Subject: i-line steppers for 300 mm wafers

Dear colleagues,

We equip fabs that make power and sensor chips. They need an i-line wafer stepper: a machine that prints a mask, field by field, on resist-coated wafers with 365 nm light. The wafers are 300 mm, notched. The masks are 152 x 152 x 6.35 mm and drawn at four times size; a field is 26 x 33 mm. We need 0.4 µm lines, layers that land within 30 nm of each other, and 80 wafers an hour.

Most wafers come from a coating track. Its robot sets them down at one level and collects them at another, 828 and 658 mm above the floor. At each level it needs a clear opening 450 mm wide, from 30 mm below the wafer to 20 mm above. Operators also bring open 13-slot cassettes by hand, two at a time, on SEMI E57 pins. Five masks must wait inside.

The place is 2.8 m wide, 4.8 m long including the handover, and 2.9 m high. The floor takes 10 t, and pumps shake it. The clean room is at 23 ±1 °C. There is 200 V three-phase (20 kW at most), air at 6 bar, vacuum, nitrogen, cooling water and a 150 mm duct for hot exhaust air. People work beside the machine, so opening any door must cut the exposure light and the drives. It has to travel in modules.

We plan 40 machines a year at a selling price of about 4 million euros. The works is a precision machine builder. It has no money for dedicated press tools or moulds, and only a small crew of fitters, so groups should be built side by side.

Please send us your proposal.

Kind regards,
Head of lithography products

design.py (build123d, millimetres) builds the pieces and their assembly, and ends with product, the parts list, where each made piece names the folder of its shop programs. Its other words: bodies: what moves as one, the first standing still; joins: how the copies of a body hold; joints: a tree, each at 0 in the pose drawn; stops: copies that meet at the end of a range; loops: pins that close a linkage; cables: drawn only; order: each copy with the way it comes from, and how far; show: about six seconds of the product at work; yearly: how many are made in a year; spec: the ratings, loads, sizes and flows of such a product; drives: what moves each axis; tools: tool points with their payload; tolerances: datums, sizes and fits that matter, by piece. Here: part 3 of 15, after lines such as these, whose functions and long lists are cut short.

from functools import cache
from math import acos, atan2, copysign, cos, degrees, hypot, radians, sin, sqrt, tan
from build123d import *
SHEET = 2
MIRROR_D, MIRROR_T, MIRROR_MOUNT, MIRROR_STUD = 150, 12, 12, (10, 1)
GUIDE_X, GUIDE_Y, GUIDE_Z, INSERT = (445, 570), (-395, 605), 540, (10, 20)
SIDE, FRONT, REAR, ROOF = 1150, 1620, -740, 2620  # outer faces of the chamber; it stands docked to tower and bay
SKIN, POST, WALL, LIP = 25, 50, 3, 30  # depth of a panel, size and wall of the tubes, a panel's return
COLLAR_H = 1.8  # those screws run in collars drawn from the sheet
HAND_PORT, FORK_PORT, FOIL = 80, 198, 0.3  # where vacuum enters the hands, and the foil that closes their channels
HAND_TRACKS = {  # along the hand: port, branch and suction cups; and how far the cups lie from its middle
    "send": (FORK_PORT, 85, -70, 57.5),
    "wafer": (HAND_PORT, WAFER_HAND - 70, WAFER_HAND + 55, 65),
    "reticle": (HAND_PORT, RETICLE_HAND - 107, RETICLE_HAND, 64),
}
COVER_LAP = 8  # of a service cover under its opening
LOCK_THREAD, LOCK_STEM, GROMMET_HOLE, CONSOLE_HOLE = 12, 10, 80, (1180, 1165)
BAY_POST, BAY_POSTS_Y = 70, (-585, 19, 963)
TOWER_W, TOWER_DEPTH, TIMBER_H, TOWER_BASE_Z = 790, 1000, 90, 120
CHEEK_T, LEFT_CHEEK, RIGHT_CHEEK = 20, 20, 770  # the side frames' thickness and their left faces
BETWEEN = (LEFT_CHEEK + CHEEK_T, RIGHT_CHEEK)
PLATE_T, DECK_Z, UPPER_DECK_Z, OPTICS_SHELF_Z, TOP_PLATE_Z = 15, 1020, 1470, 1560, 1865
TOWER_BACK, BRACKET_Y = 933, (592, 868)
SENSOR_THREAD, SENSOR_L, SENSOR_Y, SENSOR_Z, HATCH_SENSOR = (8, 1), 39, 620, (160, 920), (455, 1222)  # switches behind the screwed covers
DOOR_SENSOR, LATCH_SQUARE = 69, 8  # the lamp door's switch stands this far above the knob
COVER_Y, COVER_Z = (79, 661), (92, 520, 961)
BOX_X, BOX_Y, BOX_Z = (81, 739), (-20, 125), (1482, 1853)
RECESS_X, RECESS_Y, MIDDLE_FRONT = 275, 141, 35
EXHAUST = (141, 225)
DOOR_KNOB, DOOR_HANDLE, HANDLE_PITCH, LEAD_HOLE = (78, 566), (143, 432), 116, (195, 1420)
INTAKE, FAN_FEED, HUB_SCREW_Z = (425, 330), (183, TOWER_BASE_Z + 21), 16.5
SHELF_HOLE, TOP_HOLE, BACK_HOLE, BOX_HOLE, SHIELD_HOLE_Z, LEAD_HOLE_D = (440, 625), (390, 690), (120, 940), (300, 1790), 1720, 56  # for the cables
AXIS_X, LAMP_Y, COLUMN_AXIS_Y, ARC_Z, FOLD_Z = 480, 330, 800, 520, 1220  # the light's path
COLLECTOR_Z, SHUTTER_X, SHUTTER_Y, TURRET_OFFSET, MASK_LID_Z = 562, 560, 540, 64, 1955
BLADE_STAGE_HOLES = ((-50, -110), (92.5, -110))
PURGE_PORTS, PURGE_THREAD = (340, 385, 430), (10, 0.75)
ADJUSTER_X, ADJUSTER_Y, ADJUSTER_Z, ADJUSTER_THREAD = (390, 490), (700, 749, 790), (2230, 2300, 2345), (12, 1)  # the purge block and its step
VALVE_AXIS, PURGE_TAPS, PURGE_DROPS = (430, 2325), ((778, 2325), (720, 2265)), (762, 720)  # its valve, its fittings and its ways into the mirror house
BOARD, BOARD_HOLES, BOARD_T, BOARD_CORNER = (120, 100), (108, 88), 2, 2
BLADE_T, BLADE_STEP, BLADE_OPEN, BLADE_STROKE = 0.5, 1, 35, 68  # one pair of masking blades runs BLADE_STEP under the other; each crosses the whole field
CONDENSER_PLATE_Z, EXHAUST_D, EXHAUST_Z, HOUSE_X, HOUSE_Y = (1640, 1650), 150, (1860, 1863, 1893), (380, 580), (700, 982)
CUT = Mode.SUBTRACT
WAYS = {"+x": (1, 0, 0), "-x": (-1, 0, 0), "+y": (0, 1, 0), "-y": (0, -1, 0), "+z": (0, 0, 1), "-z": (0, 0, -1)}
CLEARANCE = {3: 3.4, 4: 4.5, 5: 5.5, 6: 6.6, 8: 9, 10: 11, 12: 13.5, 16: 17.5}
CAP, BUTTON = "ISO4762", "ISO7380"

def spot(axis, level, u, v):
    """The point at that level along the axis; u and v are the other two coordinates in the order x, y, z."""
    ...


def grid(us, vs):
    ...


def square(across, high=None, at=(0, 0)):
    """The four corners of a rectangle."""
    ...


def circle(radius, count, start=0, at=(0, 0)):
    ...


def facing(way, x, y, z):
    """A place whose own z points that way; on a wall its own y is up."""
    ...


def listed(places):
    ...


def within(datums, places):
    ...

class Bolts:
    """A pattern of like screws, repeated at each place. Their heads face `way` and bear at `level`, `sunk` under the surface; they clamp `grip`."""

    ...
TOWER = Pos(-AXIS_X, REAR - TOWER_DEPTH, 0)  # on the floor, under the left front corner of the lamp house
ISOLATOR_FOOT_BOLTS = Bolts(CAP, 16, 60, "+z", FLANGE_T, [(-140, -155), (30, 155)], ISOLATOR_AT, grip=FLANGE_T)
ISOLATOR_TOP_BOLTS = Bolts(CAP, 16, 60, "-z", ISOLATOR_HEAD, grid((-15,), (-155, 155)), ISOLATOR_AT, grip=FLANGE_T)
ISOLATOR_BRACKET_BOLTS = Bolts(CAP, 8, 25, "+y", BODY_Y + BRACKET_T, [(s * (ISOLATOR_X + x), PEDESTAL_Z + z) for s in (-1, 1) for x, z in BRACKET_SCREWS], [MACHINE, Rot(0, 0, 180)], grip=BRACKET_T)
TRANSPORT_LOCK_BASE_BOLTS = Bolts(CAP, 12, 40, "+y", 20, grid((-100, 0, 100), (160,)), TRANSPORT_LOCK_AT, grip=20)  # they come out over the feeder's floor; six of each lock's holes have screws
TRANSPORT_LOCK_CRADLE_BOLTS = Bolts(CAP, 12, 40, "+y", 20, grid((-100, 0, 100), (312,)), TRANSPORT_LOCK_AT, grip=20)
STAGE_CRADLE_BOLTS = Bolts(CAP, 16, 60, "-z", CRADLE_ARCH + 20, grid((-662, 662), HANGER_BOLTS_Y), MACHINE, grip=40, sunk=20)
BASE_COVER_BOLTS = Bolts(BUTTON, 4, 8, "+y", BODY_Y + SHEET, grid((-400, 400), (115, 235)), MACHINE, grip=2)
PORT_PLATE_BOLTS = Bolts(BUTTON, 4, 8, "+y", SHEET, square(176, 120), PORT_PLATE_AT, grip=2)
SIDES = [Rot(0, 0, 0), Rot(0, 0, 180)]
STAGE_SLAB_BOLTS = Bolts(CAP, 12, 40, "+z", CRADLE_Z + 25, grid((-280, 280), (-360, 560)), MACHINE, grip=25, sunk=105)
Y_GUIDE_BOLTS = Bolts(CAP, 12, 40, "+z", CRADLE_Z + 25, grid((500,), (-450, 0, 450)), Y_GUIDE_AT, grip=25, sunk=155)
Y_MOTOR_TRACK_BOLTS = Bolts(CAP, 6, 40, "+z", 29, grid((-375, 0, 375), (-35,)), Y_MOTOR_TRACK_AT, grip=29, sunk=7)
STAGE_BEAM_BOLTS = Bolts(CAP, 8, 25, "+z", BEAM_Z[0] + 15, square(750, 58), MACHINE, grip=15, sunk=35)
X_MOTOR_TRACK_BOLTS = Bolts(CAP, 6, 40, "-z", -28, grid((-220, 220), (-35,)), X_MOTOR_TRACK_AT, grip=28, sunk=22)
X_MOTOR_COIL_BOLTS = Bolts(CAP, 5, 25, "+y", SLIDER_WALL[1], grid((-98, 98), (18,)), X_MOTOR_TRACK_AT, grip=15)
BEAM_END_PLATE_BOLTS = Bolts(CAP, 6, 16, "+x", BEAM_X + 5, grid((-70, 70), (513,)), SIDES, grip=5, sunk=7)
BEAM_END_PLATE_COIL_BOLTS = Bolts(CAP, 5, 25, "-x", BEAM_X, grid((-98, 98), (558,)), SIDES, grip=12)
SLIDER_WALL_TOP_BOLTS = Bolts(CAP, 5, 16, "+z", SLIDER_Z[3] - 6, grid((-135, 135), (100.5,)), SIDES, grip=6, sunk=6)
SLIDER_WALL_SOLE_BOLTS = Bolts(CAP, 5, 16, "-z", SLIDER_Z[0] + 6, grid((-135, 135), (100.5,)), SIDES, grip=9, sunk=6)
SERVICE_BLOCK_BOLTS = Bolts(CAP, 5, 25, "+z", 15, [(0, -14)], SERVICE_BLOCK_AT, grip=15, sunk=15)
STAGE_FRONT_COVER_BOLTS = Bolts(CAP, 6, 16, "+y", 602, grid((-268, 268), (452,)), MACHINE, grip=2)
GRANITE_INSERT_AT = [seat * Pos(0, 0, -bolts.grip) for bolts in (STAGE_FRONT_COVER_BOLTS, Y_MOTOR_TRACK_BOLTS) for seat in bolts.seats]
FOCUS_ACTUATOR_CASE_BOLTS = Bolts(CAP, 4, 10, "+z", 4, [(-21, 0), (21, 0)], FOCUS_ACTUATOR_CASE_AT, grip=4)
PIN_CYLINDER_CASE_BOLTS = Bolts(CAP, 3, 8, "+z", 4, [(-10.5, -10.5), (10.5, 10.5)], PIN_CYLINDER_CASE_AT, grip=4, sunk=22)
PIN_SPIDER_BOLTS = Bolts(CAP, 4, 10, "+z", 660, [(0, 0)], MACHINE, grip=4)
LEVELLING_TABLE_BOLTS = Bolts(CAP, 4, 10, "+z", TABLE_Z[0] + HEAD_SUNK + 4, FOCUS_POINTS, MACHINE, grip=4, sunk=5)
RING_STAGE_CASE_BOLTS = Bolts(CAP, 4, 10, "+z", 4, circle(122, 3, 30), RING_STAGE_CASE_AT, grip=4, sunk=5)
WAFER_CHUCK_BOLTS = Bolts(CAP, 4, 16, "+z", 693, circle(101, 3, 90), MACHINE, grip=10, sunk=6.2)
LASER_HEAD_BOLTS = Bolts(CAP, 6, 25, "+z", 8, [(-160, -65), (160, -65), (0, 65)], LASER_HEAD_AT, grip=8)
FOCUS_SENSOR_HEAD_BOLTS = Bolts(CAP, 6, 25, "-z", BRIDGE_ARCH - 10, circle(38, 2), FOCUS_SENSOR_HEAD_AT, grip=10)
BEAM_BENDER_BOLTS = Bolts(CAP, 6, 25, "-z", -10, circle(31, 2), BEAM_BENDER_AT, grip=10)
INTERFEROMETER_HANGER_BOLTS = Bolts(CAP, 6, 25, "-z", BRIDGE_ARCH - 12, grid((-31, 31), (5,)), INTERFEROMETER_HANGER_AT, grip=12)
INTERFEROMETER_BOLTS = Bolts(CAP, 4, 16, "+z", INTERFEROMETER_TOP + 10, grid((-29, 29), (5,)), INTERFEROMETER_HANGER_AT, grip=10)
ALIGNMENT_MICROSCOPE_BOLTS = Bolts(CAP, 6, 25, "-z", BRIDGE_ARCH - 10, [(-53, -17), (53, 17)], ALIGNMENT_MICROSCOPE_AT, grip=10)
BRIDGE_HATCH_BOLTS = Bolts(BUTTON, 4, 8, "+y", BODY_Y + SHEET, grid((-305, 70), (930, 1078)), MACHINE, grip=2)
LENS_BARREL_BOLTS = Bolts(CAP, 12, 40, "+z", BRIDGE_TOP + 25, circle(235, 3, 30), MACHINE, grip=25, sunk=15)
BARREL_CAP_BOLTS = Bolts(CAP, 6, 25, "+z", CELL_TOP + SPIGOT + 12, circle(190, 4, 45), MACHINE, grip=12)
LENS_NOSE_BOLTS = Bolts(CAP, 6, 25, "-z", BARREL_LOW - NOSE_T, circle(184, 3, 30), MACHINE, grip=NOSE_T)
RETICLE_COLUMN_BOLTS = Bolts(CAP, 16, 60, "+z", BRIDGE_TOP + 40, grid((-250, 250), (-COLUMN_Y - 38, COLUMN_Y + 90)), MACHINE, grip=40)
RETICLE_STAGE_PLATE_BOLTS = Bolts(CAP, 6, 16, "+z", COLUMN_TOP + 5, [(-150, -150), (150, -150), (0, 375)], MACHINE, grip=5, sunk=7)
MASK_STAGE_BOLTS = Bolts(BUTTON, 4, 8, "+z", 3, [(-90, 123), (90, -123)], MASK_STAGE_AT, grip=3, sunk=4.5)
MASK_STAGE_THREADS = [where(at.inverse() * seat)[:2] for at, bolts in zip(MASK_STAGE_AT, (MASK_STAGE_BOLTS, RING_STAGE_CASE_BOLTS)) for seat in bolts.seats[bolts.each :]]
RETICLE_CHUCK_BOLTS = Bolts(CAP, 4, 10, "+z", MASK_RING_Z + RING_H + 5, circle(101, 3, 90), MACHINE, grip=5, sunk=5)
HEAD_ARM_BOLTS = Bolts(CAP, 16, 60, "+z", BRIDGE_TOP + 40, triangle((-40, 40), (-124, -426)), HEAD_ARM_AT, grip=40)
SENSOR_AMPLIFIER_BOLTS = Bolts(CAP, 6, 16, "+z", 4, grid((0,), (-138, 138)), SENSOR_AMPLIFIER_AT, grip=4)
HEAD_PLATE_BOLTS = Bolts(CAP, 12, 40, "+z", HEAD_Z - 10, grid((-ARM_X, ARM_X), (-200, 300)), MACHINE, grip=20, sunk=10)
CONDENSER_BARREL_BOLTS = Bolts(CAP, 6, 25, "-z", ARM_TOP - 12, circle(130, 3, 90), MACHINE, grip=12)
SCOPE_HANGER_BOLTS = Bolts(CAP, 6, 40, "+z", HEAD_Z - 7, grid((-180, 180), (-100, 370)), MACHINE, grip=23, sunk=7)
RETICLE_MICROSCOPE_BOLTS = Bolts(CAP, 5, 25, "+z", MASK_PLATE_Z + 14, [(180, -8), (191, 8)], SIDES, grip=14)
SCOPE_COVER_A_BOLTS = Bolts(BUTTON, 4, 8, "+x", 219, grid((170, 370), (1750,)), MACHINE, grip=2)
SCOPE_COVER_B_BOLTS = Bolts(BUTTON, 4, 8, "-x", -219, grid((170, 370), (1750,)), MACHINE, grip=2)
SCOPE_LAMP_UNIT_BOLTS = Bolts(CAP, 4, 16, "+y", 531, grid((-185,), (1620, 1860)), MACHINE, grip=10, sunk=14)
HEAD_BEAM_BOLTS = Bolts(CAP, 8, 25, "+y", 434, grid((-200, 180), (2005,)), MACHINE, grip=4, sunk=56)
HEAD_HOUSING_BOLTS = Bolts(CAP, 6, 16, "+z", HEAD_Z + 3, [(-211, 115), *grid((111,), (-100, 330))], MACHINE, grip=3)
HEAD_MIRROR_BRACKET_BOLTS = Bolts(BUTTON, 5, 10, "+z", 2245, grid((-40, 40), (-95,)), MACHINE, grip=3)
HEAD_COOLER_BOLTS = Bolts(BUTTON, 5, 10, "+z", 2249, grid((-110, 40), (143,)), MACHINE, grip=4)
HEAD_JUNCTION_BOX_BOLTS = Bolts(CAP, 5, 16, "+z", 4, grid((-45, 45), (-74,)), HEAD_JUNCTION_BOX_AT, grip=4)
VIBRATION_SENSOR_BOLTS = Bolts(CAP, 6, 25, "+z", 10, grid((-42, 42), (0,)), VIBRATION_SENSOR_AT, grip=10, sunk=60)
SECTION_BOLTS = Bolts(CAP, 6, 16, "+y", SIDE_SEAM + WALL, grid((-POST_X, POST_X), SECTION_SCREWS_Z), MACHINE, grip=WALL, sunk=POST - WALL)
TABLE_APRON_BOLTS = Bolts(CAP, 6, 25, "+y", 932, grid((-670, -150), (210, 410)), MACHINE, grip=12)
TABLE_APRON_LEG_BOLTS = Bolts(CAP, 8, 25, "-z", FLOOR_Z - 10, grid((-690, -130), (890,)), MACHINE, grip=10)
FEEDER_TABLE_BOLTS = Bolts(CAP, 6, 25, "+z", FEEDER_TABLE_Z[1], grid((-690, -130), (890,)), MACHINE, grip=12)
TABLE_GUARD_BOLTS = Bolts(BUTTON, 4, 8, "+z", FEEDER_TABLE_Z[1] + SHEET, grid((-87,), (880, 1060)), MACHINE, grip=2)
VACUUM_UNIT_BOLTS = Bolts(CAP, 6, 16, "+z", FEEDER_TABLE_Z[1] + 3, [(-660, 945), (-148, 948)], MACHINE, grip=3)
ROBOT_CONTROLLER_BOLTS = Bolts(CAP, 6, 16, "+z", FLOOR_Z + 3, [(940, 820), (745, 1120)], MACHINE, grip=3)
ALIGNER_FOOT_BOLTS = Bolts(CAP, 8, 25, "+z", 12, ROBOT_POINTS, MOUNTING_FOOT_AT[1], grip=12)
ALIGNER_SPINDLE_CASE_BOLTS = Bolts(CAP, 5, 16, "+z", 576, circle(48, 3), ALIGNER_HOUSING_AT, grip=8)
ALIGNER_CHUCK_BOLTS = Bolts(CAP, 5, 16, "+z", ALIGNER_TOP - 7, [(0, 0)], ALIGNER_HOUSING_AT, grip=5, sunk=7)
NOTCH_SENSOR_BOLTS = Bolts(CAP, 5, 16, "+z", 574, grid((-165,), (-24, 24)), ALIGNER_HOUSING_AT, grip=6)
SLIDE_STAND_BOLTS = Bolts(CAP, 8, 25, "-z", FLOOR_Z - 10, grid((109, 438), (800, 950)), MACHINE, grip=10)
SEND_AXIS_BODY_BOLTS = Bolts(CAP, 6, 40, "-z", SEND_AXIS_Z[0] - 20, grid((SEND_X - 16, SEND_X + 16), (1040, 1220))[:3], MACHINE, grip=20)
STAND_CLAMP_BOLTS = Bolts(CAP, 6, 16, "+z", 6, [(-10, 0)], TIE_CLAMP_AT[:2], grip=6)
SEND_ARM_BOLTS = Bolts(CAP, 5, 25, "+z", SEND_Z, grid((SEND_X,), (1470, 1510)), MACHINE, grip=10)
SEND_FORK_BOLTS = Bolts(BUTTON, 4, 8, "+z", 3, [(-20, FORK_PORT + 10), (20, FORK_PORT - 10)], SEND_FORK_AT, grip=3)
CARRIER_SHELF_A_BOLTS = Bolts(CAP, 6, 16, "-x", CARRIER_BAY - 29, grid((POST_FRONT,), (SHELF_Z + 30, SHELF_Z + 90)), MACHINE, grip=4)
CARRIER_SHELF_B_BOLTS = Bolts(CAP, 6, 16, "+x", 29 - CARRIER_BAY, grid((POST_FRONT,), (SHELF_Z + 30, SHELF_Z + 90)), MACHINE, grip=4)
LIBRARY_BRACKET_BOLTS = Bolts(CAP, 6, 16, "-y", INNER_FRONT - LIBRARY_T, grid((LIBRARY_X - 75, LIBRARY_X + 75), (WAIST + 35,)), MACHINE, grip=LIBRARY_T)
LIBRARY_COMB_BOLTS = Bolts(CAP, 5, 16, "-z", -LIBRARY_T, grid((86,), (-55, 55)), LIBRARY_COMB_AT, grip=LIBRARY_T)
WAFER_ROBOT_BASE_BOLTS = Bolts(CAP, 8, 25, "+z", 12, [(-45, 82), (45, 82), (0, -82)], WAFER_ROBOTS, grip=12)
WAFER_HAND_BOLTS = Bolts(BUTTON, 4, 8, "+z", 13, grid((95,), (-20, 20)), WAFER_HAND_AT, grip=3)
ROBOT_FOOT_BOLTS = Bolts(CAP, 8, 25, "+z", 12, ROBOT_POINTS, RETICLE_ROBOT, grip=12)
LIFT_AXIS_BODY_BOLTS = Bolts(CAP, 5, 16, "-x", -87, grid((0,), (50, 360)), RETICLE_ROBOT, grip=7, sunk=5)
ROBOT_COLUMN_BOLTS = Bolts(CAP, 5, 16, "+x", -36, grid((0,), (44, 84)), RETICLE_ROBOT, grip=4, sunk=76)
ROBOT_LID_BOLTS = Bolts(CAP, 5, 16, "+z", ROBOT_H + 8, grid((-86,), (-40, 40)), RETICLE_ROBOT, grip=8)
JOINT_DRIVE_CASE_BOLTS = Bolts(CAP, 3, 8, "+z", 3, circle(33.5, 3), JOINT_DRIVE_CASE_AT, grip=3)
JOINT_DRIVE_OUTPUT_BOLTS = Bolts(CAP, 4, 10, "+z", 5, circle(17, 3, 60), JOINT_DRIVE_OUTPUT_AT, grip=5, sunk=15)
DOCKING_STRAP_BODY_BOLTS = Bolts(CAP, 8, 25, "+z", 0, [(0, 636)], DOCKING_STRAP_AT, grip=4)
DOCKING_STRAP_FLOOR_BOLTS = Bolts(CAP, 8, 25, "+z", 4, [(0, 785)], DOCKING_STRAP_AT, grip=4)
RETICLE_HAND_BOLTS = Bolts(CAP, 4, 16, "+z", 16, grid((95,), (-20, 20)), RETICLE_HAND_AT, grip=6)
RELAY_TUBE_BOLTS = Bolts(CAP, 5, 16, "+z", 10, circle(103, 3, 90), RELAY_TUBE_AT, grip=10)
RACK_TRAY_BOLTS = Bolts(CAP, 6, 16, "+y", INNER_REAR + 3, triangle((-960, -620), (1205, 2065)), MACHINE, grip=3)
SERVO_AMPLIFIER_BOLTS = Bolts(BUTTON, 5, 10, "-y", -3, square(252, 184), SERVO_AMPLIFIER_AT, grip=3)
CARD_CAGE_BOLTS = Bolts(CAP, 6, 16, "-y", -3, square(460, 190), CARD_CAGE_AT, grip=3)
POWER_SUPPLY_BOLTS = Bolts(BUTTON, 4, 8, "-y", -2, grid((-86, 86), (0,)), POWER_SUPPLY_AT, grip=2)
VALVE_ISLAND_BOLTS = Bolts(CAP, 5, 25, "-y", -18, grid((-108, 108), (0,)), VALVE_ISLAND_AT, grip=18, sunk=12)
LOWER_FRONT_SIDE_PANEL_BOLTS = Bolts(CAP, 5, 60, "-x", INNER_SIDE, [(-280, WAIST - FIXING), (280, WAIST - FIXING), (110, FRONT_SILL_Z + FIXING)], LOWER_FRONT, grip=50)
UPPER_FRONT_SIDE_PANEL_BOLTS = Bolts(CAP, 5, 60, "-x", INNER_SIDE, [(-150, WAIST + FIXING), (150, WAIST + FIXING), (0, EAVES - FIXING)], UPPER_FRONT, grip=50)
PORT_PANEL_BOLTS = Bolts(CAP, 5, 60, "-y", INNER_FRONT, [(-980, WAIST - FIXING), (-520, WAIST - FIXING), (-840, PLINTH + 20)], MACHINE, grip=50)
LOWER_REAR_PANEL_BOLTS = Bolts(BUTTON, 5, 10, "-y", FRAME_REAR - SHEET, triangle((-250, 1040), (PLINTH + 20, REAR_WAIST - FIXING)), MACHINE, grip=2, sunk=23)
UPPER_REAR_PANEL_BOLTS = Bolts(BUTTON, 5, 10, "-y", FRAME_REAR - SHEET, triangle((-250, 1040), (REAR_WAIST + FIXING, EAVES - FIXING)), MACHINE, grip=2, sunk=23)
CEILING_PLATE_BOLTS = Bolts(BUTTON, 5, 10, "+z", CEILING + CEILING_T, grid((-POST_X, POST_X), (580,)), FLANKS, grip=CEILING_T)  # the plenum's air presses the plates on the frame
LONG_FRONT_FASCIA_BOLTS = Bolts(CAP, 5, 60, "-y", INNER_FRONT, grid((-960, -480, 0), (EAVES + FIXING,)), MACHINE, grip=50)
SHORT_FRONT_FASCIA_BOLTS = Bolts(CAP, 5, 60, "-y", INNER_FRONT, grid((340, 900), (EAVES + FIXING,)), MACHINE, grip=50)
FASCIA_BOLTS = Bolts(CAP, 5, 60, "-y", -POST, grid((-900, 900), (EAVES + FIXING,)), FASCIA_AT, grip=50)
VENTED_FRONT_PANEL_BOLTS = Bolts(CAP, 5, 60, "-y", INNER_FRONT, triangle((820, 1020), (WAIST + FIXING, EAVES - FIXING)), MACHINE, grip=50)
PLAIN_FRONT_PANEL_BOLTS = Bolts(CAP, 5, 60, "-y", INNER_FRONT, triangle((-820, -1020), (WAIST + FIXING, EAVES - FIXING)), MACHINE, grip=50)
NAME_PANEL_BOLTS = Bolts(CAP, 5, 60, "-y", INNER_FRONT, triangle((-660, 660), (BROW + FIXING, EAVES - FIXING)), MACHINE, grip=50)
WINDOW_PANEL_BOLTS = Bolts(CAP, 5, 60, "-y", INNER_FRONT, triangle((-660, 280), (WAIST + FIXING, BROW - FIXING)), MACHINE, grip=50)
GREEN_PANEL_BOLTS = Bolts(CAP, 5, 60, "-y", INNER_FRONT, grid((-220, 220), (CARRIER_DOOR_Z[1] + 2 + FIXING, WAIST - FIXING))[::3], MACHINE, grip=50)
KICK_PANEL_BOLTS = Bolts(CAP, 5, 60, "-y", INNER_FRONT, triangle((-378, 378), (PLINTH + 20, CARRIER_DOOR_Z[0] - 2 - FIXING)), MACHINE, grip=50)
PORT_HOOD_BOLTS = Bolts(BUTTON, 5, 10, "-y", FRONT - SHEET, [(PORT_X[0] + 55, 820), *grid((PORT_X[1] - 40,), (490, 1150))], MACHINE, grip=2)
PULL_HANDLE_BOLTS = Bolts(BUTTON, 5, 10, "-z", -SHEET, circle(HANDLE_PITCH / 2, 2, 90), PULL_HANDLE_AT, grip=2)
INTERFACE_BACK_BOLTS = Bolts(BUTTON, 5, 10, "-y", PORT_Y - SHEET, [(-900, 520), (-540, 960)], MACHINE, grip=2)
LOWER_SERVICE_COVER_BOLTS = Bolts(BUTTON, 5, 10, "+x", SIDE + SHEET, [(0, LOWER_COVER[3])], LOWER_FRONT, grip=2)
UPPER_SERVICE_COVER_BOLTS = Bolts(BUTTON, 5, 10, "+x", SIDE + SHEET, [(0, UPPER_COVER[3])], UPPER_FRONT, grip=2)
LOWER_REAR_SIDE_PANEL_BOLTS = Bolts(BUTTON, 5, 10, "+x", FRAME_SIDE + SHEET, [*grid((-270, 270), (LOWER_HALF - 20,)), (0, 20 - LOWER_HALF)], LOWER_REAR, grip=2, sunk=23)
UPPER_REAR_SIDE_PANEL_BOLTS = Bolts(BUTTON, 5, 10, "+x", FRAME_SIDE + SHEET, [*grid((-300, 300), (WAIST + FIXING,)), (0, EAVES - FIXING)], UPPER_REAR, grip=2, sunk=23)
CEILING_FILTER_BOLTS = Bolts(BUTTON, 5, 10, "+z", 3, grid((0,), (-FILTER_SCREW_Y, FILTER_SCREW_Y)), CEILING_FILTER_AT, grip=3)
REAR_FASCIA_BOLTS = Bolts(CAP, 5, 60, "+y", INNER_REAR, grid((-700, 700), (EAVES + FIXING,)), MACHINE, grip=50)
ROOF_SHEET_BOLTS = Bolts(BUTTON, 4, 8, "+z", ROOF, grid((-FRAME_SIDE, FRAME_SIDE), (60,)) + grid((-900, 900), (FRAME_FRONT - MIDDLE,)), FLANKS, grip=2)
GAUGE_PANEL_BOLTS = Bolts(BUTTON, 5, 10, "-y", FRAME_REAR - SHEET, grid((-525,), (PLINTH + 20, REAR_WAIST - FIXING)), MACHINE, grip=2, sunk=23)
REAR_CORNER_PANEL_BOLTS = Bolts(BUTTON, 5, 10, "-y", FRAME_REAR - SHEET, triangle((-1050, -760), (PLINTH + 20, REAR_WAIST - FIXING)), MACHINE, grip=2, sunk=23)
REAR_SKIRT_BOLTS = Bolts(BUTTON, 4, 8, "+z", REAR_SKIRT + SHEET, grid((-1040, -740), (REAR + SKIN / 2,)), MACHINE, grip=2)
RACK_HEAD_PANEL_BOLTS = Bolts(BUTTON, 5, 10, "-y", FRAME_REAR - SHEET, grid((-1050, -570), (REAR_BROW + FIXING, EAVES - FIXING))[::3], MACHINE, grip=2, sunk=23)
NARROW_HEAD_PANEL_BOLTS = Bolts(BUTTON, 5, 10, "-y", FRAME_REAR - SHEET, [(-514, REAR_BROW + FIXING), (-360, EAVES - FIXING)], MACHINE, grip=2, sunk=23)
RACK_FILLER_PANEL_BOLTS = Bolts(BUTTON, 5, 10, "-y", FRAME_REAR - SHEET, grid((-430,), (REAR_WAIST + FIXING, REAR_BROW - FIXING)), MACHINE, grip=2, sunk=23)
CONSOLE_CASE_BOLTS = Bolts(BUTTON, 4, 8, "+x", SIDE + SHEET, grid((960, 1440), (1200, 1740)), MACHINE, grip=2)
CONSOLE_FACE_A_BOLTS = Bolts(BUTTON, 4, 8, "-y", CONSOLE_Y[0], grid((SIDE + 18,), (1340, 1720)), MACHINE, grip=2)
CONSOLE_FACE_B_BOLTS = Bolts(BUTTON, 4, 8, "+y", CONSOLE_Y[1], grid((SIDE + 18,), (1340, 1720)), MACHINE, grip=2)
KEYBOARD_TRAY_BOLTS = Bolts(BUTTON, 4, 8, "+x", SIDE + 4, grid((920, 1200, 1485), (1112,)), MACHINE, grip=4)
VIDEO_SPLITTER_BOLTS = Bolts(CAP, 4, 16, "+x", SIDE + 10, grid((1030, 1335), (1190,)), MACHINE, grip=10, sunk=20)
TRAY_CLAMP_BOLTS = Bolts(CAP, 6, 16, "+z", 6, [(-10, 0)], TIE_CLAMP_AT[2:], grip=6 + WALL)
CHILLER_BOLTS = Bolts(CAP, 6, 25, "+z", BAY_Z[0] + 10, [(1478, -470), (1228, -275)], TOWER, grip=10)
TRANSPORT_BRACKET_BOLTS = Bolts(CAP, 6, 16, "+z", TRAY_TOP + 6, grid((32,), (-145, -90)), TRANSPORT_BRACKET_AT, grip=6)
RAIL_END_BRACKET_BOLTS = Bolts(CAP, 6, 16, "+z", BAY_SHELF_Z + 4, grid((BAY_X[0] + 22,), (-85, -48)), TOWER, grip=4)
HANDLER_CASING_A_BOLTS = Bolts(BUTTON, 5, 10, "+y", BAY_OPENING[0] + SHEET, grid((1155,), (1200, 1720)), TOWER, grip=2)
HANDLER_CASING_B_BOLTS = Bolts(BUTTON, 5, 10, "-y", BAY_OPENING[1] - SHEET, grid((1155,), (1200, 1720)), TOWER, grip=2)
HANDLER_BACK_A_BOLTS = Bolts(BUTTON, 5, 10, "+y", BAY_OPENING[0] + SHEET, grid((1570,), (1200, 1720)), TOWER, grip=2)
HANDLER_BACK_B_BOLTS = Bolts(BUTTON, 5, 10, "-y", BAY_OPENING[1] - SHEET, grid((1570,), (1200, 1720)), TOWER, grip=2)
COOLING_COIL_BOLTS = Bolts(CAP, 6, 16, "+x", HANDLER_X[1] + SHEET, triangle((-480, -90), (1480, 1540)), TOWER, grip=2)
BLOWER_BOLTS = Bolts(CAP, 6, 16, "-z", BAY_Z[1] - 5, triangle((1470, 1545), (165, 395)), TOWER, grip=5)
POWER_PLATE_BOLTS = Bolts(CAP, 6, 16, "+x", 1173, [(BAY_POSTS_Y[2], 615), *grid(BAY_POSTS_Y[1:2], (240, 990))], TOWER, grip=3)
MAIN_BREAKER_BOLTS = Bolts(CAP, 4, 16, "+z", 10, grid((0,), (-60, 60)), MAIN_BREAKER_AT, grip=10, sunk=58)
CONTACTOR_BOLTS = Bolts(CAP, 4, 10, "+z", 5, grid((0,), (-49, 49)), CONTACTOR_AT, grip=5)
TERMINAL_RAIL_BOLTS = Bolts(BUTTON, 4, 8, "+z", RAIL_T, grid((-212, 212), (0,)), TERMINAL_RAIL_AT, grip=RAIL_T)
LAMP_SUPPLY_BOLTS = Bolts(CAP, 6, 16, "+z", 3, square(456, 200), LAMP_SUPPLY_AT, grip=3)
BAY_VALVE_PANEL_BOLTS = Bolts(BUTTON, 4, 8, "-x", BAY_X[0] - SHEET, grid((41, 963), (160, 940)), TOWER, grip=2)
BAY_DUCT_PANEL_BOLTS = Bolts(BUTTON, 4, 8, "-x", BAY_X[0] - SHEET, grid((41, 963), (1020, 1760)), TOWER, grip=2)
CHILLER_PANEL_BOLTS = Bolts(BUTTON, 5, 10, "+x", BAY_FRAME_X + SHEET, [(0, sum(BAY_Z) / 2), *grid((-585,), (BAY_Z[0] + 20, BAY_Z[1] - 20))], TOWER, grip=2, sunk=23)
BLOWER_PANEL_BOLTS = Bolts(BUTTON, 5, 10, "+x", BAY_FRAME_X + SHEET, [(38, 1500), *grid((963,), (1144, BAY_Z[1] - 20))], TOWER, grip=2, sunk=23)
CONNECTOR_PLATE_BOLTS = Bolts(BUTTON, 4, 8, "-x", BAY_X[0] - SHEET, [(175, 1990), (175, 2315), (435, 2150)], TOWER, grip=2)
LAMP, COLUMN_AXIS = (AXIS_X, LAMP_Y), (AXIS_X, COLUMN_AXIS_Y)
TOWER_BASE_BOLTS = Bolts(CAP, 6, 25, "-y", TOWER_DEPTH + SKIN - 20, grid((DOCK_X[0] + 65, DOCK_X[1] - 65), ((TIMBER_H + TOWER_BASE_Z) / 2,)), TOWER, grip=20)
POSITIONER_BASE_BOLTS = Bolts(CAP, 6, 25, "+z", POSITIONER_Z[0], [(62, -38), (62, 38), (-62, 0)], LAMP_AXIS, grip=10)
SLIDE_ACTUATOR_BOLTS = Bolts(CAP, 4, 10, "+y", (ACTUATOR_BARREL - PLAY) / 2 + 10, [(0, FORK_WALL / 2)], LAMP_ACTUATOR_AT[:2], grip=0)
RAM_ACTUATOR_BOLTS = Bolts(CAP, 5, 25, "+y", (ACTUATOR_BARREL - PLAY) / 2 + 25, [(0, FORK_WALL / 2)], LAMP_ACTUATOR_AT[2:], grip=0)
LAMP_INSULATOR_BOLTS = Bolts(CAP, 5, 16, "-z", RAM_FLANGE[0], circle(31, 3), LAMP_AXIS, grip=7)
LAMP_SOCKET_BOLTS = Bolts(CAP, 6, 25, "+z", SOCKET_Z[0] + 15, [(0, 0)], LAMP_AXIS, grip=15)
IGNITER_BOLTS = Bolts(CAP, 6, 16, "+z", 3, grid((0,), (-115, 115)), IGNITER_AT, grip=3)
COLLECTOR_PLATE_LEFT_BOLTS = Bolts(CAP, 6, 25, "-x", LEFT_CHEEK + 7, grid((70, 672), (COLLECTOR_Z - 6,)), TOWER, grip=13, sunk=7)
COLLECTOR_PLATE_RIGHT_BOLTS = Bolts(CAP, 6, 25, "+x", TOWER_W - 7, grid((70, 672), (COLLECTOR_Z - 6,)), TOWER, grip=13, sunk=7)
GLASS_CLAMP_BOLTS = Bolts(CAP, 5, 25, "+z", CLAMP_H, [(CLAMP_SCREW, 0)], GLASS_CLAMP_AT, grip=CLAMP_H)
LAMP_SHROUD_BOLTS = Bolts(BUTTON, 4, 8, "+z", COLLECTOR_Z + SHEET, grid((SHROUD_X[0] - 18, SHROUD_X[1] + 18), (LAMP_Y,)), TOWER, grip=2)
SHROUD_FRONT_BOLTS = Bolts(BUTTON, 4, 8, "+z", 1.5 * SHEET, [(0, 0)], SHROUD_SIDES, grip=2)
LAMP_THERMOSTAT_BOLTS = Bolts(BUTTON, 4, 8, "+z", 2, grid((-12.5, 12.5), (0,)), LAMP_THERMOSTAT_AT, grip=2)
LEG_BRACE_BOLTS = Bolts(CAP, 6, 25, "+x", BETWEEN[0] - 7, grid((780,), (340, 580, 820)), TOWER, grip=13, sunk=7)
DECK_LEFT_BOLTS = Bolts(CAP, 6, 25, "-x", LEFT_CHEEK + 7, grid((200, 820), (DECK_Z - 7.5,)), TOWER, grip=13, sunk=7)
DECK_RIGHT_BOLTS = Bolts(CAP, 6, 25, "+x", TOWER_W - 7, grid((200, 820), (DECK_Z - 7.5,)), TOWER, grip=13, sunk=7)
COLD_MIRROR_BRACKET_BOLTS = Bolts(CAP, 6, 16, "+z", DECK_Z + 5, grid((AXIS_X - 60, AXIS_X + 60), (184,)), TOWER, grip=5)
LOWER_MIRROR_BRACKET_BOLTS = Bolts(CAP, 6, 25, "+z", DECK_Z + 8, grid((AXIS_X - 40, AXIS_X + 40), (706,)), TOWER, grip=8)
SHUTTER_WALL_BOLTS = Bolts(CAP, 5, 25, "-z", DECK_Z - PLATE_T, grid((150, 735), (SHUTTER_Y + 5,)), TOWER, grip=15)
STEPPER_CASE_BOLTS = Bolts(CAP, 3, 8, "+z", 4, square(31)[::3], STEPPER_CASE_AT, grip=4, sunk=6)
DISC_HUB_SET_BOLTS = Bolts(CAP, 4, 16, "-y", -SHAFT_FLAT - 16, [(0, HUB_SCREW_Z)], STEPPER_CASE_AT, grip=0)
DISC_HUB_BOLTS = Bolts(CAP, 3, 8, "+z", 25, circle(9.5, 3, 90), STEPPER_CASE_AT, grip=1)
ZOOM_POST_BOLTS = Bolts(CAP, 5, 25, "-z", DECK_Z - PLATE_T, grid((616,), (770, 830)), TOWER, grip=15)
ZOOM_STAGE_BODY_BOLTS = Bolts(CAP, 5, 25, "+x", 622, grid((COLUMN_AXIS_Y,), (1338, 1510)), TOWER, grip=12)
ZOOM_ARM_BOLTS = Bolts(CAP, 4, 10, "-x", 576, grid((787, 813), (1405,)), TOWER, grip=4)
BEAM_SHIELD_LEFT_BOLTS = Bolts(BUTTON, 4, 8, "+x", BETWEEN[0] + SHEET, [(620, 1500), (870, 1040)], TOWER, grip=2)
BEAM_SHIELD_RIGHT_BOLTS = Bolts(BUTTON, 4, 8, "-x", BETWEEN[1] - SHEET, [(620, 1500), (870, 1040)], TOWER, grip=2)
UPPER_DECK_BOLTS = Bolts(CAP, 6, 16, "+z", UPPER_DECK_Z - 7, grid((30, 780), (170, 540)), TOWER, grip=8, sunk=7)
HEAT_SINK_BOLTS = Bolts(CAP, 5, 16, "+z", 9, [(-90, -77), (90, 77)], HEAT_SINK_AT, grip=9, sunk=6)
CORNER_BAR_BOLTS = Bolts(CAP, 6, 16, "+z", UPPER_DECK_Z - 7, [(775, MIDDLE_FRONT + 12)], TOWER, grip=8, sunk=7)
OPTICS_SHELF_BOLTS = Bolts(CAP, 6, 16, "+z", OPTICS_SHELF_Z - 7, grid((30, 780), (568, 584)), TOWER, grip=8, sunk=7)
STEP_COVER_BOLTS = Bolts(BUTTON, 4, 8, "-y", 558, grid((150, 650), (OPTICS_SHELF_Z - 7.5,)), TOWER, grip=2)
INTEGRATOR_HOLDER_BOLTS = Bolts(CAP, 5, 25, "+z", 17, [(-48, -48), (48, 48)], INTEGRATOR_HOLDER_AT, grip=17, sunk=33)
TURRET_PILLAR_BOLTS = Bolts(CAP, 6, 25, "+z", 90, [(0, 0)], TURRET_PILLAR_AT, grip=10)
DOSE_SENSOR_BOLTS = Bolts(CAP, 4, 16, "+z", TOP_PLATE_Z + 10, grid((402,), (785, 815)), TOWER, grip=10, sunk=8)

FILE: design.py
RIBBED_BRACKET_AT = within(TOWER, [Pos(x, 0, 0) for x in (LEFT_CHEEK, TOWER_W - 30)])
RIBBED_BRACKET_BOLTS = Bolts(CAP, 6, 25, "-z", OPTICS_SHELF_Z - PLATE_T, grid((15,), (660, 855)), RIBBED_BRACKET_AT, grip=15)
TOP_PLATE_LEFT_BOLTS = Bolts(CAP, 6, 40, "-x", LEFT_CHEEK, grid((625, 850), (TOP_PLATE_Z - 7.5,)), TOWER, grip=30)
TOP_PLATE_RIGHT_BOLTS = Bolts(CAP, 6, 40, "+x", TOWER_W, grid((625, 850), (TOP_PLATE_Z - 7.5,)), TOWER, grip=30)
BRACKET_GUSSET_BOLTS = Bolts(CAP, 5, 25, "-y", BRACKET_Y[0] - 10, [(33, 1770), (33, 1830), (150, TOP_PLATE_Z - 7.5)], TOWER, grip=10)
BLADES = within(TOWER, [Pos(*COLUMN_AXIS, TOP_PLATE_Z - BLADE_STEP * (1 - k % 2)) * Rot(0, 0, 90 * k) for k in range(4)])
BLADE_STAGE_BODY_BOLTS = Bolts(CAP, 4, 16, "+z", 6, BLADE_STAGE_HOLES, BLADES, grip=6, sunk=8)
MASKING_BLADE_BOLTS = Bolts(CAP, 3, 8, "+z", 22 + BLADE_T, grid((55, 75), (-113,)), BLADES, grip=BLADE_T)
MASKING_HOUSE_BOLTS = Bolts(CAP, 5, 25, "-z", TOP_PLATE_Z - PLATE_T, square(292, 200, COLUMN_AXIS)[:3], TOWER, grip=15)
TURRET_SHIELD_AT = within(TOWER, within(Pos(440, (BRACKET_Y[0] + TOWER_BACK) / 2, 0), SIDES))
TURRET_SHIELD_BOLTS = Bolts(BUTTON, 4, 8, "-y", (BRACKET_Y[0] - TOWER_BACK) / 2 - SHEET, grid((-220, 220), (TOP_PLATE_Z - 7.5,)), TURRET_SHIELD_AT, grip=2)
MIRROR_HOUSE_BOLTS = Bolts(BUTTON, 5, 10, "+z", MASK_LID_Z + 3, grid((362, 598), (830, 910)), TOWER, grip=3)

TOP_MIRROR_BRACKET_BOLTS = Bolts(CAP, 5, 16, "-y", HOUSE_Y[0] - 8, grid((AXIS_X - 20, AXIS_X + 20), (2030,)), TOWER, grip=8)
PURGE_BLOCK_BOLTS = Bolts(CAP, 5, 25, "+z", ADJUSTER_Z[0] + 15, [(408, 738), (472, 720)], TOWER, grip=15, sunk=55)
METERING_VALVE_AT = [TOWER * facing("-y", *spot("y", ADJUSTER_Y[1], *VALVE_AXIS))]
UNIFORMITY_MONITOR_BOLTS = Bolts(CAP, 5, 25, "+z", MASK_LID_Z + 15, [(262, 702), (300, 780)], TOWER, grip=15, sunk=90)
DOCKING_BEAM_AT = within(TOWER, [Pos(x, 0, TOP_PLATE_Z) for x in (LEFT_CHEEK + 15, TOWER_W - 15)])
DOCKING_BEAM_BOLTS = Bolts(CAP, 6, 16, "+z", WALL, grid((0,), (660, 800)), DOCKING_BEAM_AT, grip=3, sunk=147)
LEFT_LOWER_COVER_BOLTS = Bolts(BUTTON, 4, 8, "-x", -SHEET, grid((89, 651), (150, 330)) + grid((160, 300, 460, 600), (COVER_Z[1] - 6,)) + grid((300, 460), (130,)), TOWER, grip=2)
LEFT_UPPER_COVER_BOLTS = Bolts(BUTTON, 4, 8, "-x", -SHEET, grid((89, 651), (560, 745, 896)) + grid((160, 300, 460, 600), (COVER_Z[2] - 10,)), TOWER, grip=2)
RIGHT_COVER_BOLTS = Bolts(BUTTON, 4, 8, "+x", TOWER_W + SHEET, grid((89, 651), (150, 940)), TOWER, grip=2)
SHUTTER_SIDE_COVER_SIDE_BOLTS = Bolts(BUTTON, 4, 8, "-x", LEFT_CHEEK - SHEET, grid((160, 578), (1060, 1290, 1425)), TOWER, grip=2)
SHUTTER_SIDE_COVER_FRONT_BOLTS = Bolts(BUTTON, 4, 8, "-y", RECESS_Y, grid((55, 250), (UPPER_DECK_Z - 7.5,)), TOWER, grip=2)
SHUTTER_FRONT_COVER_FRONT_BOLTS = Bolts(BUTTON, 4, 8, "-y", MIDDLE_FRONT, grid((310, 530, 715), (UPPER_DECK_Z - 7.5,)) + grid((775,), (1070, 1250, 1420)), TOWER, grip=2)
SHUTTER_FRONT_COVER_SIDE_BOLTS = Bolts(BUTTON, 4, 8, "+x", TOWER_W + SHEET, grid((170, 578), (1060, 1425)), TOWER, grip=2)
MIRROR_HATCH_BOLTS = Bolts(CAP, 4, 16, "-y", MIDDLE_FRONT - 12, grid((294, 616), (1065, 1205)), TOWER, grip=12, sunk=3)
EXHAUST_FLANGE_BOLTS = Bolts(BUTTON, 5, 10, "+z", UPPER_DECK_Z + 3, [(232, 165), (232, 316), (85, 316)], TOWER, grip=3)
EXHAUST_RISER_AT = within(TOWER, [Pos(*EXHAUST, 0)])
DRIVER_TRAY_BOLTS = Bolts(CAP, 5, 16, "+z", UPPER_DECK_Z + 4, grid((26,), (215, 305, 400, 495)), TOWER, grip=4)
DRIVER_FRAME_BOLTS = Bolts(CAP, 5, 25, "-x", 42, grid((128, 526), (1520, 1710)), TOWER, grip=14, sunk=10)
PURGE_FITTING_AT = within(TOWER, [Pos(36, y, 1746) for y in PURGE_PORTS] + [facing("-x", ADJUSTER_X[0], *at) for at in PURGE_TAPS])
BOX_RAIL_AT = within(TOWER, [Pos(x, 0, 0) for x in (330, 690)])
BOX_RAIL_BOLTS = Bolts(CAP, 6, 25, "+z", BOX_Z[0] + SHEET, grid((0,), (150, 185)), BOX_RAIL_AT, grip=14)
CABLE_CHANNEL_AT = within(TOWER, [Pos(BOX_X[0] + SHEET, y, z) for y, z in grid((30, 78), (1495, 1685))])
BOARD_STUDS = square(*BOARD_HOLES, (330, 1640))
BOARD_STANDOFF_AT = within(TOWER, [facing("-y", x, BOX_Y[1] - SHEET, z) for x, z in BOARD_STUDS])
BOARD_STANDOFF_BOARD_BOLTS = Bolts(CAP, 3, 8, "+z", 12 + BOARD_T, [(0, 0)], BOARD_STANDOFF_AT, grip=BOARD_T)
ILLUMINATOR_BOARD_AT = within(TOWER, [facing("-y", 330, BOX_Y[1] - SHEET - 12, 1640)])
CONTROL_BOX_LID_TOP_BOLTS = Bolts(BUTTON, 4, 8, "+z", BOX_Z[1], grid((130, 410, 690), (BOX_Y[0] + 17,)), TOWER, grip=2)
CONTROL_BOX_LID_SIDE_BOLTS = Bolts(BUTTON, 4, 8, "+x", BOX_X[1], grid((BOX_Y[0] + 17,), (1530,)), TOWER, grip=2)
BOX_SWITCH_AT = within(TOWER, [facing("-y", 148, BOX_Y[0], 1732)])
LATCH_KEEPER_BOLTS = Bolts(CAP, 4, 16, "+x", BETWEEN[0] + 10, grid((SKIN + 5,), (DOOR_KNOB[1] - 54, DOOR_KNOB[1] + 54)), TOWER, grip=10, sunk=5)
INTERLOCK_SWITCH_AT = within(TOWER, [*[facing("-x", 1, SENSOR_Y, z) for z in SENSOR_Z], facing("+x", TOWER_W - 1, SENSOR_Y, SENSOR_Z[0]), facing("-y", *spot("y", MIDDLE_FRONT - 4, *HATCH_SENSOR)), facing("-y", BETWEEN[0] + 7.5, SHEET + 1, DOOR_KNOB[1] + DOOR_SENSOR)])
LAMP_CABLE_PLUG_AT = within(TOWER, [facing("-y", 62, RECESS_Y, 1235)])
LEAD_GROMMET_AT = within(TOWER, [facing("-y", *spot("y", RECESS_Y, *LEAD_HOLE)), facing("+y", *spot("y", BOX_Y[1], *BOX_HOLE))])
LEAD_GROMMET_AT += [TURRET_SHIELD_AT[0] * facing("-y", 0, (BRACKET_Y[0] - TOWER_BACK) / 2 - SHEET, SHIELD_HOLE_Z)]
INTAKE_FAN_AT = within(TOWER, [facing("-y", *spot("y", 0, *INTAKE))])
INTAKE_FAN_BOLTS = Bolts(CAP, 4, 10, "+z", 6, circle(89.5, 2, 45), INTAKE_FAN_AT, grip=6)
FAN_PLUG_BOLTS = Bolts(BUTTON, 4, 8, "+y", SHEET, circle(18, 2, 180, FAN_FEED), TOWER, grip=2)
DOOR_LINER_BOLTS = Bolts(BUTTON, 4, 8, "-y", 0, grid((196, 335, 474, 611), (888,)) + grid((121, 680), (216, 701, 828)) + [(224, 945)], TOWER, grip=2)
KNOB_HOUSING_AT = within(TOWER, [facing("-y", *spot("y", 0, *DOOR_KNOB))])
KNOB_HOUSING_BOLTS = Bolts(BUTTON, 4, 8, "-z", -SHEET, grid((0,), (-17, 17)), KNOB_HOUSING_AT, grip=2)
LATCH_CAM_BOLTS = Bolts(CAP, 6, 16, "-z", -39, [(0, 0)], KNOB_HOUSING_AT, grip=0.2)


# ---------------------------------------------------------------- Features
def section(axis, level, corners):
    """A closed sketch across the axis; a corner (u, v, r) is rounded."""
    plane = {"x": Plane.YZ.offset(level), "y": Plane.XZ.offset(-level), "z": Plane.XY.offset(level)}[axis]
    turns = []
    for before, corner, after in zip(corners[-1:] + corners[:-1], corners, corners[1:] + corners[:1]):
        at, r = Vector(corner[:2]), corner[2] if len(corner) > 2 else 0
        if r:
            back, on = (Vector(before[:2]) - at).normalized(), (Vector(after[:2]) - at).normalized()
            half = acos(back.dot(on)) / 2
            turns.append([at + back * (r / tan(half)), at + (back + on).normalized() * (r / sin(half) - r), at + on * (r / tan(half))])
        else:
            turns.append([at])
    with BuildSketch(plane) as sketch:
        with BuildLine():
            for turn, following in zip(turns, turns[1:] + turns[:1]):
                if len(turn) == 3:
                    ThreePointArc(*turn)
                if (following[0] - turn[-1]).length > 1e-6:
                    Line(turn[-1], following[0])
        make_face()
    return sketch.sketch


def oblong(u0, u1, v0, v1, r=0):
    return [(u0, v0, r), (u1, v0, r), (u1, v1, r), (u0, v1, r)]


def both_sides(half):
    """An outline that is symmetric about u = 0, from its half at positive u."""
    return half + [(-u, *rest) for u, *rest in reversed(half)]


def prism(axis, start, end, corners, mode=Mode.ADD):
    extrude(section(axis, start, corners), amount=end - start, dir=WAYS["+" + axis], mode=mode)


def block(x0, x1, y0, y1, z0, z1, mode=Mode.ADD):
    with Locations(((x0 + x1) / 2, (y0 + y1) / 2, (z0 + z1) / 2)):
        Box(abs(x1 - x0), abs(y1 - y0), abs(z1 - z0), mode=mode)


def rod(axis, start, end, d, centres=((0, 0),), mode=Mode.ADD):
    with Locations(*[facing("+" + axis, *spot(axis, (start + end) / 2, u, v)) for u, v in centres]):
        Cylinder(d / 2, abs(end - start), mode=mode)


def bore(axis, start, end, d, centres=((0, 0),)):
    rod(axis, start, end, d, centres, CUT)


def drilled(axis, start, end, d, centres=((0, 0),)):
    """Blind holes that end in the drill's point."""
    bore(axis, start, end, d, centres)
    with Locations(*[facing("-+"[end > start] + axis, *spot(axis, end, u, v)) for u, v in centres]):
        Cone(d / 2, 0, 0.3 * d, align=(Align.CENTER, Align.CENTER, Align.MIN), mode=CUT)


def port(axis, start, thread_end, end, size, centres=((0, 0),)):
    """Tapped holes of that size (diameter, pitch), whose core is drilled on to the end."""
    bore(axis, start, thread_end, size[0], centres)
    drilled(axis, start, end, round(size[0] - size[1], 1), centres)


def window(axis, start, end, u0, u1, v0, v1, r=3):
    prism(axis, start, end, oblong(u0, u1, v0, v1, r), CUT)


def turned(profile, mode=Mode.ADD):
    """A body of revolution about z, from corners (radius, z)."""
    revolve(section("y", 0, profile), Axis.Z, mode=mode)


def cored(axis, start, end, corners, r=10):
    """A room in a casting, with fillets where its ends meet its walls."""
    with BuildPart(mode=Mode.PRIVATE) as room:
        prism(axis, start, end, corners)
        ends = room.faces().sort_by(Axis((0, 0, 0), WAYS["+" + axis]))
        fillet(ends[0].edges() + ends[-1].edges(), r)
    add(room.part, mode=CUT)


def pads(start, end, rectangles):
    """Raised seats of a casting; each is x0, x1, y0, y1."""
    for rectangle in rectangles:
        prism("z", start, end, oblong(*rectangle, 10))


def collars(places, bolts):
    """Drawn collars that lengthen the threads of these screws, in a sheet that stands at those places."""
    with Locations(*within(listed(places)[0].inverse(), within(bolts.seats[: bolts.each], Pos(0, 0, -bolts.grip - SHEET - COLLAR_H / 2)))):
        Cylinder((bolts.d + SHEET) / 2, COLLAR_H)


def peg_holes(places, blocks, depth):
    """Holes for the pegs that keep these service blocks from turning, in a piece that stands at those places."""
    with Locations(*within(listed(places)[0].inverse(), within(blocks, Pos(0, 14, -depth / 2)))):
        Cylinder(CLEARANCE[4] / 2, depth, mode=CUT)


def mirror_mount():
    """The flexure mount behind a fold mirror; its two fine screws tilt it by 2 degrees either way, and lock."""
    back = -MIRROR_T - MIRROR_MOUNT
    rod("z", back, -MIRROR_T, 68)
    rod("z", back - 4, back, MIRROR_STUD[0])
    for axis in "xy":
        rod(axis, 30, 48, 8, [(0, back + MIRROR_MOUNT / 2)])


def stud_hole(datum, mirror):
    """The thread for the stud of this fold mirror's mount, in a bracket drawn from the datum."""
    with Locations(datum.inverse() * mirror * Pos(0, 0, -MIRROR_T - MIRROR_MOUNT)):
        Cylinder(MIRROR_STUD[0] / 2, 10, mode=CUT)


def insert_holes(places, bolts):
    """Holes for the bonded inserts that take these screws, in a granite piece that stands at those places."""
    with Locations(*within(listed(places)[0].inverse(), within(bolts.seats[: bolts.each], Pos(0, 0, -bolts.grip - INSERT[1] / 2)))):
        Cylinder(INSERT[0] / 2, INSERT[1], mode=CUT)


def lock_holes(places, locks, wall=WALL):
    """The thread M12 x 1 of each of these door locks, and the way of its lead, in a piece that stands at those places."""
    for place, lock in zip(places, locks):
        for d, depth in [(LOCK_THREAD - 1, BAY_POST + 1), (LOCK_THREAD, wall)][: 1 + bool(wall)]:
            with Locations(place.inverse() * lock * Pos(0, 0, -depth / 2)):
                Cylinder(d / 2, depth, mode=CUT)


def hand_track(hand, w):
    """The outline, w to each side, of the channel that forks from a hand's port to its two suction cups."""
    port, branch, cup, span = HAND_TRACKS[hand]
    on = w if cup > port else -w
    track = both_sides([(w, port - on, w), (w, branch - on, 10 - w), (span + w, branch - on, 14 + w), (span + w, cup + on, w), (span - w, cup + on, w), (span - w, branch + on, 14 - w)])
    return track if hand == "send" else [(v, u, r) for u, v, r in track]


def vacuum_channel(hand, low, high):
    """Channel and the foil's rebate in a hand's underside, and two suction cups in its top."""
    cup, span = HAND_TRACKS[hand][2:]
    cups = [(s * span, cup) if hand == "send" else (cup, s * span) for s in (-1, 1)]
    prism("z", low, low + FOIL, hand_track(hand, 4.2), CUT)
    prism("z", low, low + 1.3, hand_track(hand, 1.5), CUT)
    bore("z", low, high, 2, cups)
    bore("z", high - 0.4, high, 8, cups)


def channel_foil(hand, low):
    port = HAND_TRACKS[hand][0]
    prism("z", low, low + FOIL, hand_track(hand, 4))
    bore("z", low, low + FOIL, 2.5, [(0, port) if hand == "send" else (port, 0)])


def box_tube(axis, start, end, u0, u1, v0, v1, wall):
    prism(axis, start, end, oblong(u0, u1, v0, v1, wall))
    window(axis, start, end, u0 + wall, u1 - wall, v0 + wall, v1 - wall, 0)


def bend_radius(t):
    return t if t < 3 else 1.5 * t


def folded(axis, start, end, line, t=SHEET, radius=None):
    """Sheet bent to a centre line, with all its bends along the axis."""
    points = [Vector(p) for p in line]
    runs = [(b - a).normalized() for a, b in zip(points, points[1:])]
    left, right, radius = [], [], radius or bend_radius(t)
    for at, into, out in zip(points, runs[:1] + runs, runs + runs[-1:]):
        mitre = Vector(-into.Y - out.Y, into.X + out.X) * (t / 2 / (1 + into.dot(out)))
        turn = into.cross(out).Z
        inner, outer = (radius, radius + t) if abs(turn) > 1e-6 else (0, 0)
        left.append(((at + mitre).X, (at + mitre).Y, inner if turn > 0 else outer))
        right.append(((at - mitre).X, (at - mitre).Y, outer if turn > 0 else inner))
    prism(axis, start, end, left + right[::-1])


def pan(axis, face, rim, u0, u1, v0, v1, lip=0, t=SHEET):
    """Sheet with four flanges from its outer face to the rim; lip folds those at v0 and v1 inward again."""
    inward, corner = (1 if rim > face else -1), bend_radius(t) + t
    skin, back = face + inward * t / 2, rim - inward * t / 2
    u_axis, v_axis = [a for a in "xyz" if a != axis]
    low, high, side = v0 + t / 2, v1 - t / 2, rim - inward * corner * bool(lip)
    across_v = [(back, v0 + lip), (back, low), (skin, low), (skin, high), (back, high), (back, v1 - lip)] if lip else [(rim, low), (skin, low), (skin, high), (rim, high)]
    across_u = [(side, u0 + t / 2), (skin, u0 + t / 2), (skin, u1 - t / 2), (side, u1 - t / 2)]
    folded(u_axis, u0 + corner, u1 - corner, [p if axis < v_axis else p[::-1] for p in across_v], t)
    folded(v_axis, v0 + corner, v1 - corner, [p if axis < u_axis else p[::-1] for p in across_u], t)


def cover_opening(half, low, top, screw):
    """The opening for a service cover in a side panel; a tongue stays for the cover's screw."""
    prism("x", SIDE - SHEET, SIDE, both_sides([(half + 1, low + COVER_LAP), (half + 1, top - 4), (20, top - 4, 3), (20, screw - 12, 3)]), CUT)


def hooked_cover(half, low, top):
    """A service cover: its side flanges stand on the opening's sill, and end in hooks behind it."""
    side, face, deep, sill = half - SHEET / 2, SIDE + SHEET / 2, SIDE - 20, low + COVER_LAP
    block(SIDE, SIDE + SHEET, 2 * SHEET - half, half - 2 * SHEET, low, top)
    folded("z", sill, top - 4 - COVER_LAP, [(deep, -side), (face, -side), (face, side), (deep, side)])
    for s in (-1, 1):
        prism("y", s * (half - SHEET), s * half, [(deep, sill), (deep, low + 2), (SIDE - 5, low + 2), (SIDE - SHEET - 0.3, sill - 2), (SIDE - SHEET - 0.3, sill)])


def lens(d, edge, upper, lower):
    """A lens whose flat rim lies on z = 0. Each face is its radius and its clear half width; it is hollow if the radius is negative."""

    def face(curve, clear, level, out):
        return [(r, level + out * copysign(sqrt(curve**2 - r**2) - sqrt(curve**2 - clear**2), curve)) for r in (0, clear / 2, clear)]

    top, bottom = face(*upper, edge, 1), face(*lower, 0, -1)
    with BuildSketch(Plane.XZ) as half:
        with BuildLine():
            ThreePointArc(*bottom)
            Polyline(bottom[-1], (d / 2, 0), (d / 2, edge), top[-1])
            ThreePointArc(*top[::-1])
            Line(top[0], bottom[0])
        make_face()
    revolve(half.sketch, Axis.Z)


def sag(face, r):
    """How far a lens's face lies behind its vertex, along the light, at that radius."""
    curve, _, *terms = face
    return curve - copysign(sqrt(curve**2 - r**2), curve) + sum(term * (r / 100) ** (4 + 2 * k) for k, term in enumerate(terms))


def figured_lens(d, rim, t, first, second):
    """A lens whose first vertex lies at z = 0; the light runs down. Its rim stands between two depths, as far as there is glass."""
    body, near, far = max(first[1], second[1]), sag(first, first[1]), t + sag(second, second[1])
    top, bottom = max(rim[0], near), min(rim[1], far)
    shoulders = [(body, near), (body, top)] * (top > near), [(body, bottom), (body, far)] * (bottom < far)
    edge = dict.fromkeys([(first[1], near), *shoulders[0], (d / 2, top), (d / 2, bottom), *shoulders[1], (second[1], far)])
    with BuildSketch(Plane.XZ) as half:
        with BuildLine():
            Line((0, 0), (0, -t))
            Polyline(*[(r, -depth) for r, depth in edge])
            for face, vertex in ((first, 0), (second, t)):
                clear, aspheric = face[1], len(face) > 2
                radii = [clear * k / 40 for k in range(0, 41, 1 if aspheric else 20)]
                points = [(r, -vertex - sag(face, r)) for r in radii]
                if aspheric:
                    Spline(*points, tangents=[(1, 0), Vector(0.02, sag(face, clear - 0.01) - sag(face, clear + 0.01)).normalized()])
                else:
                    ThreePointArc(*points)
        make_face()
    revolve(half.sketch, Axis.Z)


def snap_in(w, h, deep, proud):
    """A part that snaps into a cut-out of w x h in a sheet whose face is z = 0: bezel, body and two sprung barbs."""
    prism("z", 0, proud, oblong(-w / 2 - 3, w / 2 + 3, -h / 2 - 3, h / 2 + 3, 2))
    block(0.1 - w / 2, w / 2 - 0.1, 0.1 - h / 2, h / 2 - 0.1, -deep, 0)
    for s in (-1, 1):
        prism("x", -4, 4, [(s * (h / 2 - 0.5), -SHEET - 0.05), (s * (h / 2 + 0.4), -SHEET - 0.05), (s * (h / 2 - 0.5), -SHEET - 5)])
        block(-w / 2, w / 2, s * (h / 2 - 2.2), s * (h / 2 - 1.1), -deep, 0, CUT)


def bushing(hole, wall):
    """A cable bushing that snaps into a hole in a sheet whose face is z = 0."""
    r = hole / 2
    turned([(r - wall, 3), (r + wall, 3), (r + wall, 0), (r, 0), (r, -SHEET), (r + 0.6, -SHEET), (r - 1, -SHEET - 4), (r - wall, -SHEET - 4)])


def cut_outs(places, datum, w, h):
    """Openings of w x h in a sheet drawn from the datum, under the parts at those places."""
    with Locations(*within(datum.inverse(), places)):
        Box(w, h, 2 * SHEET + 1, mode=CUT)
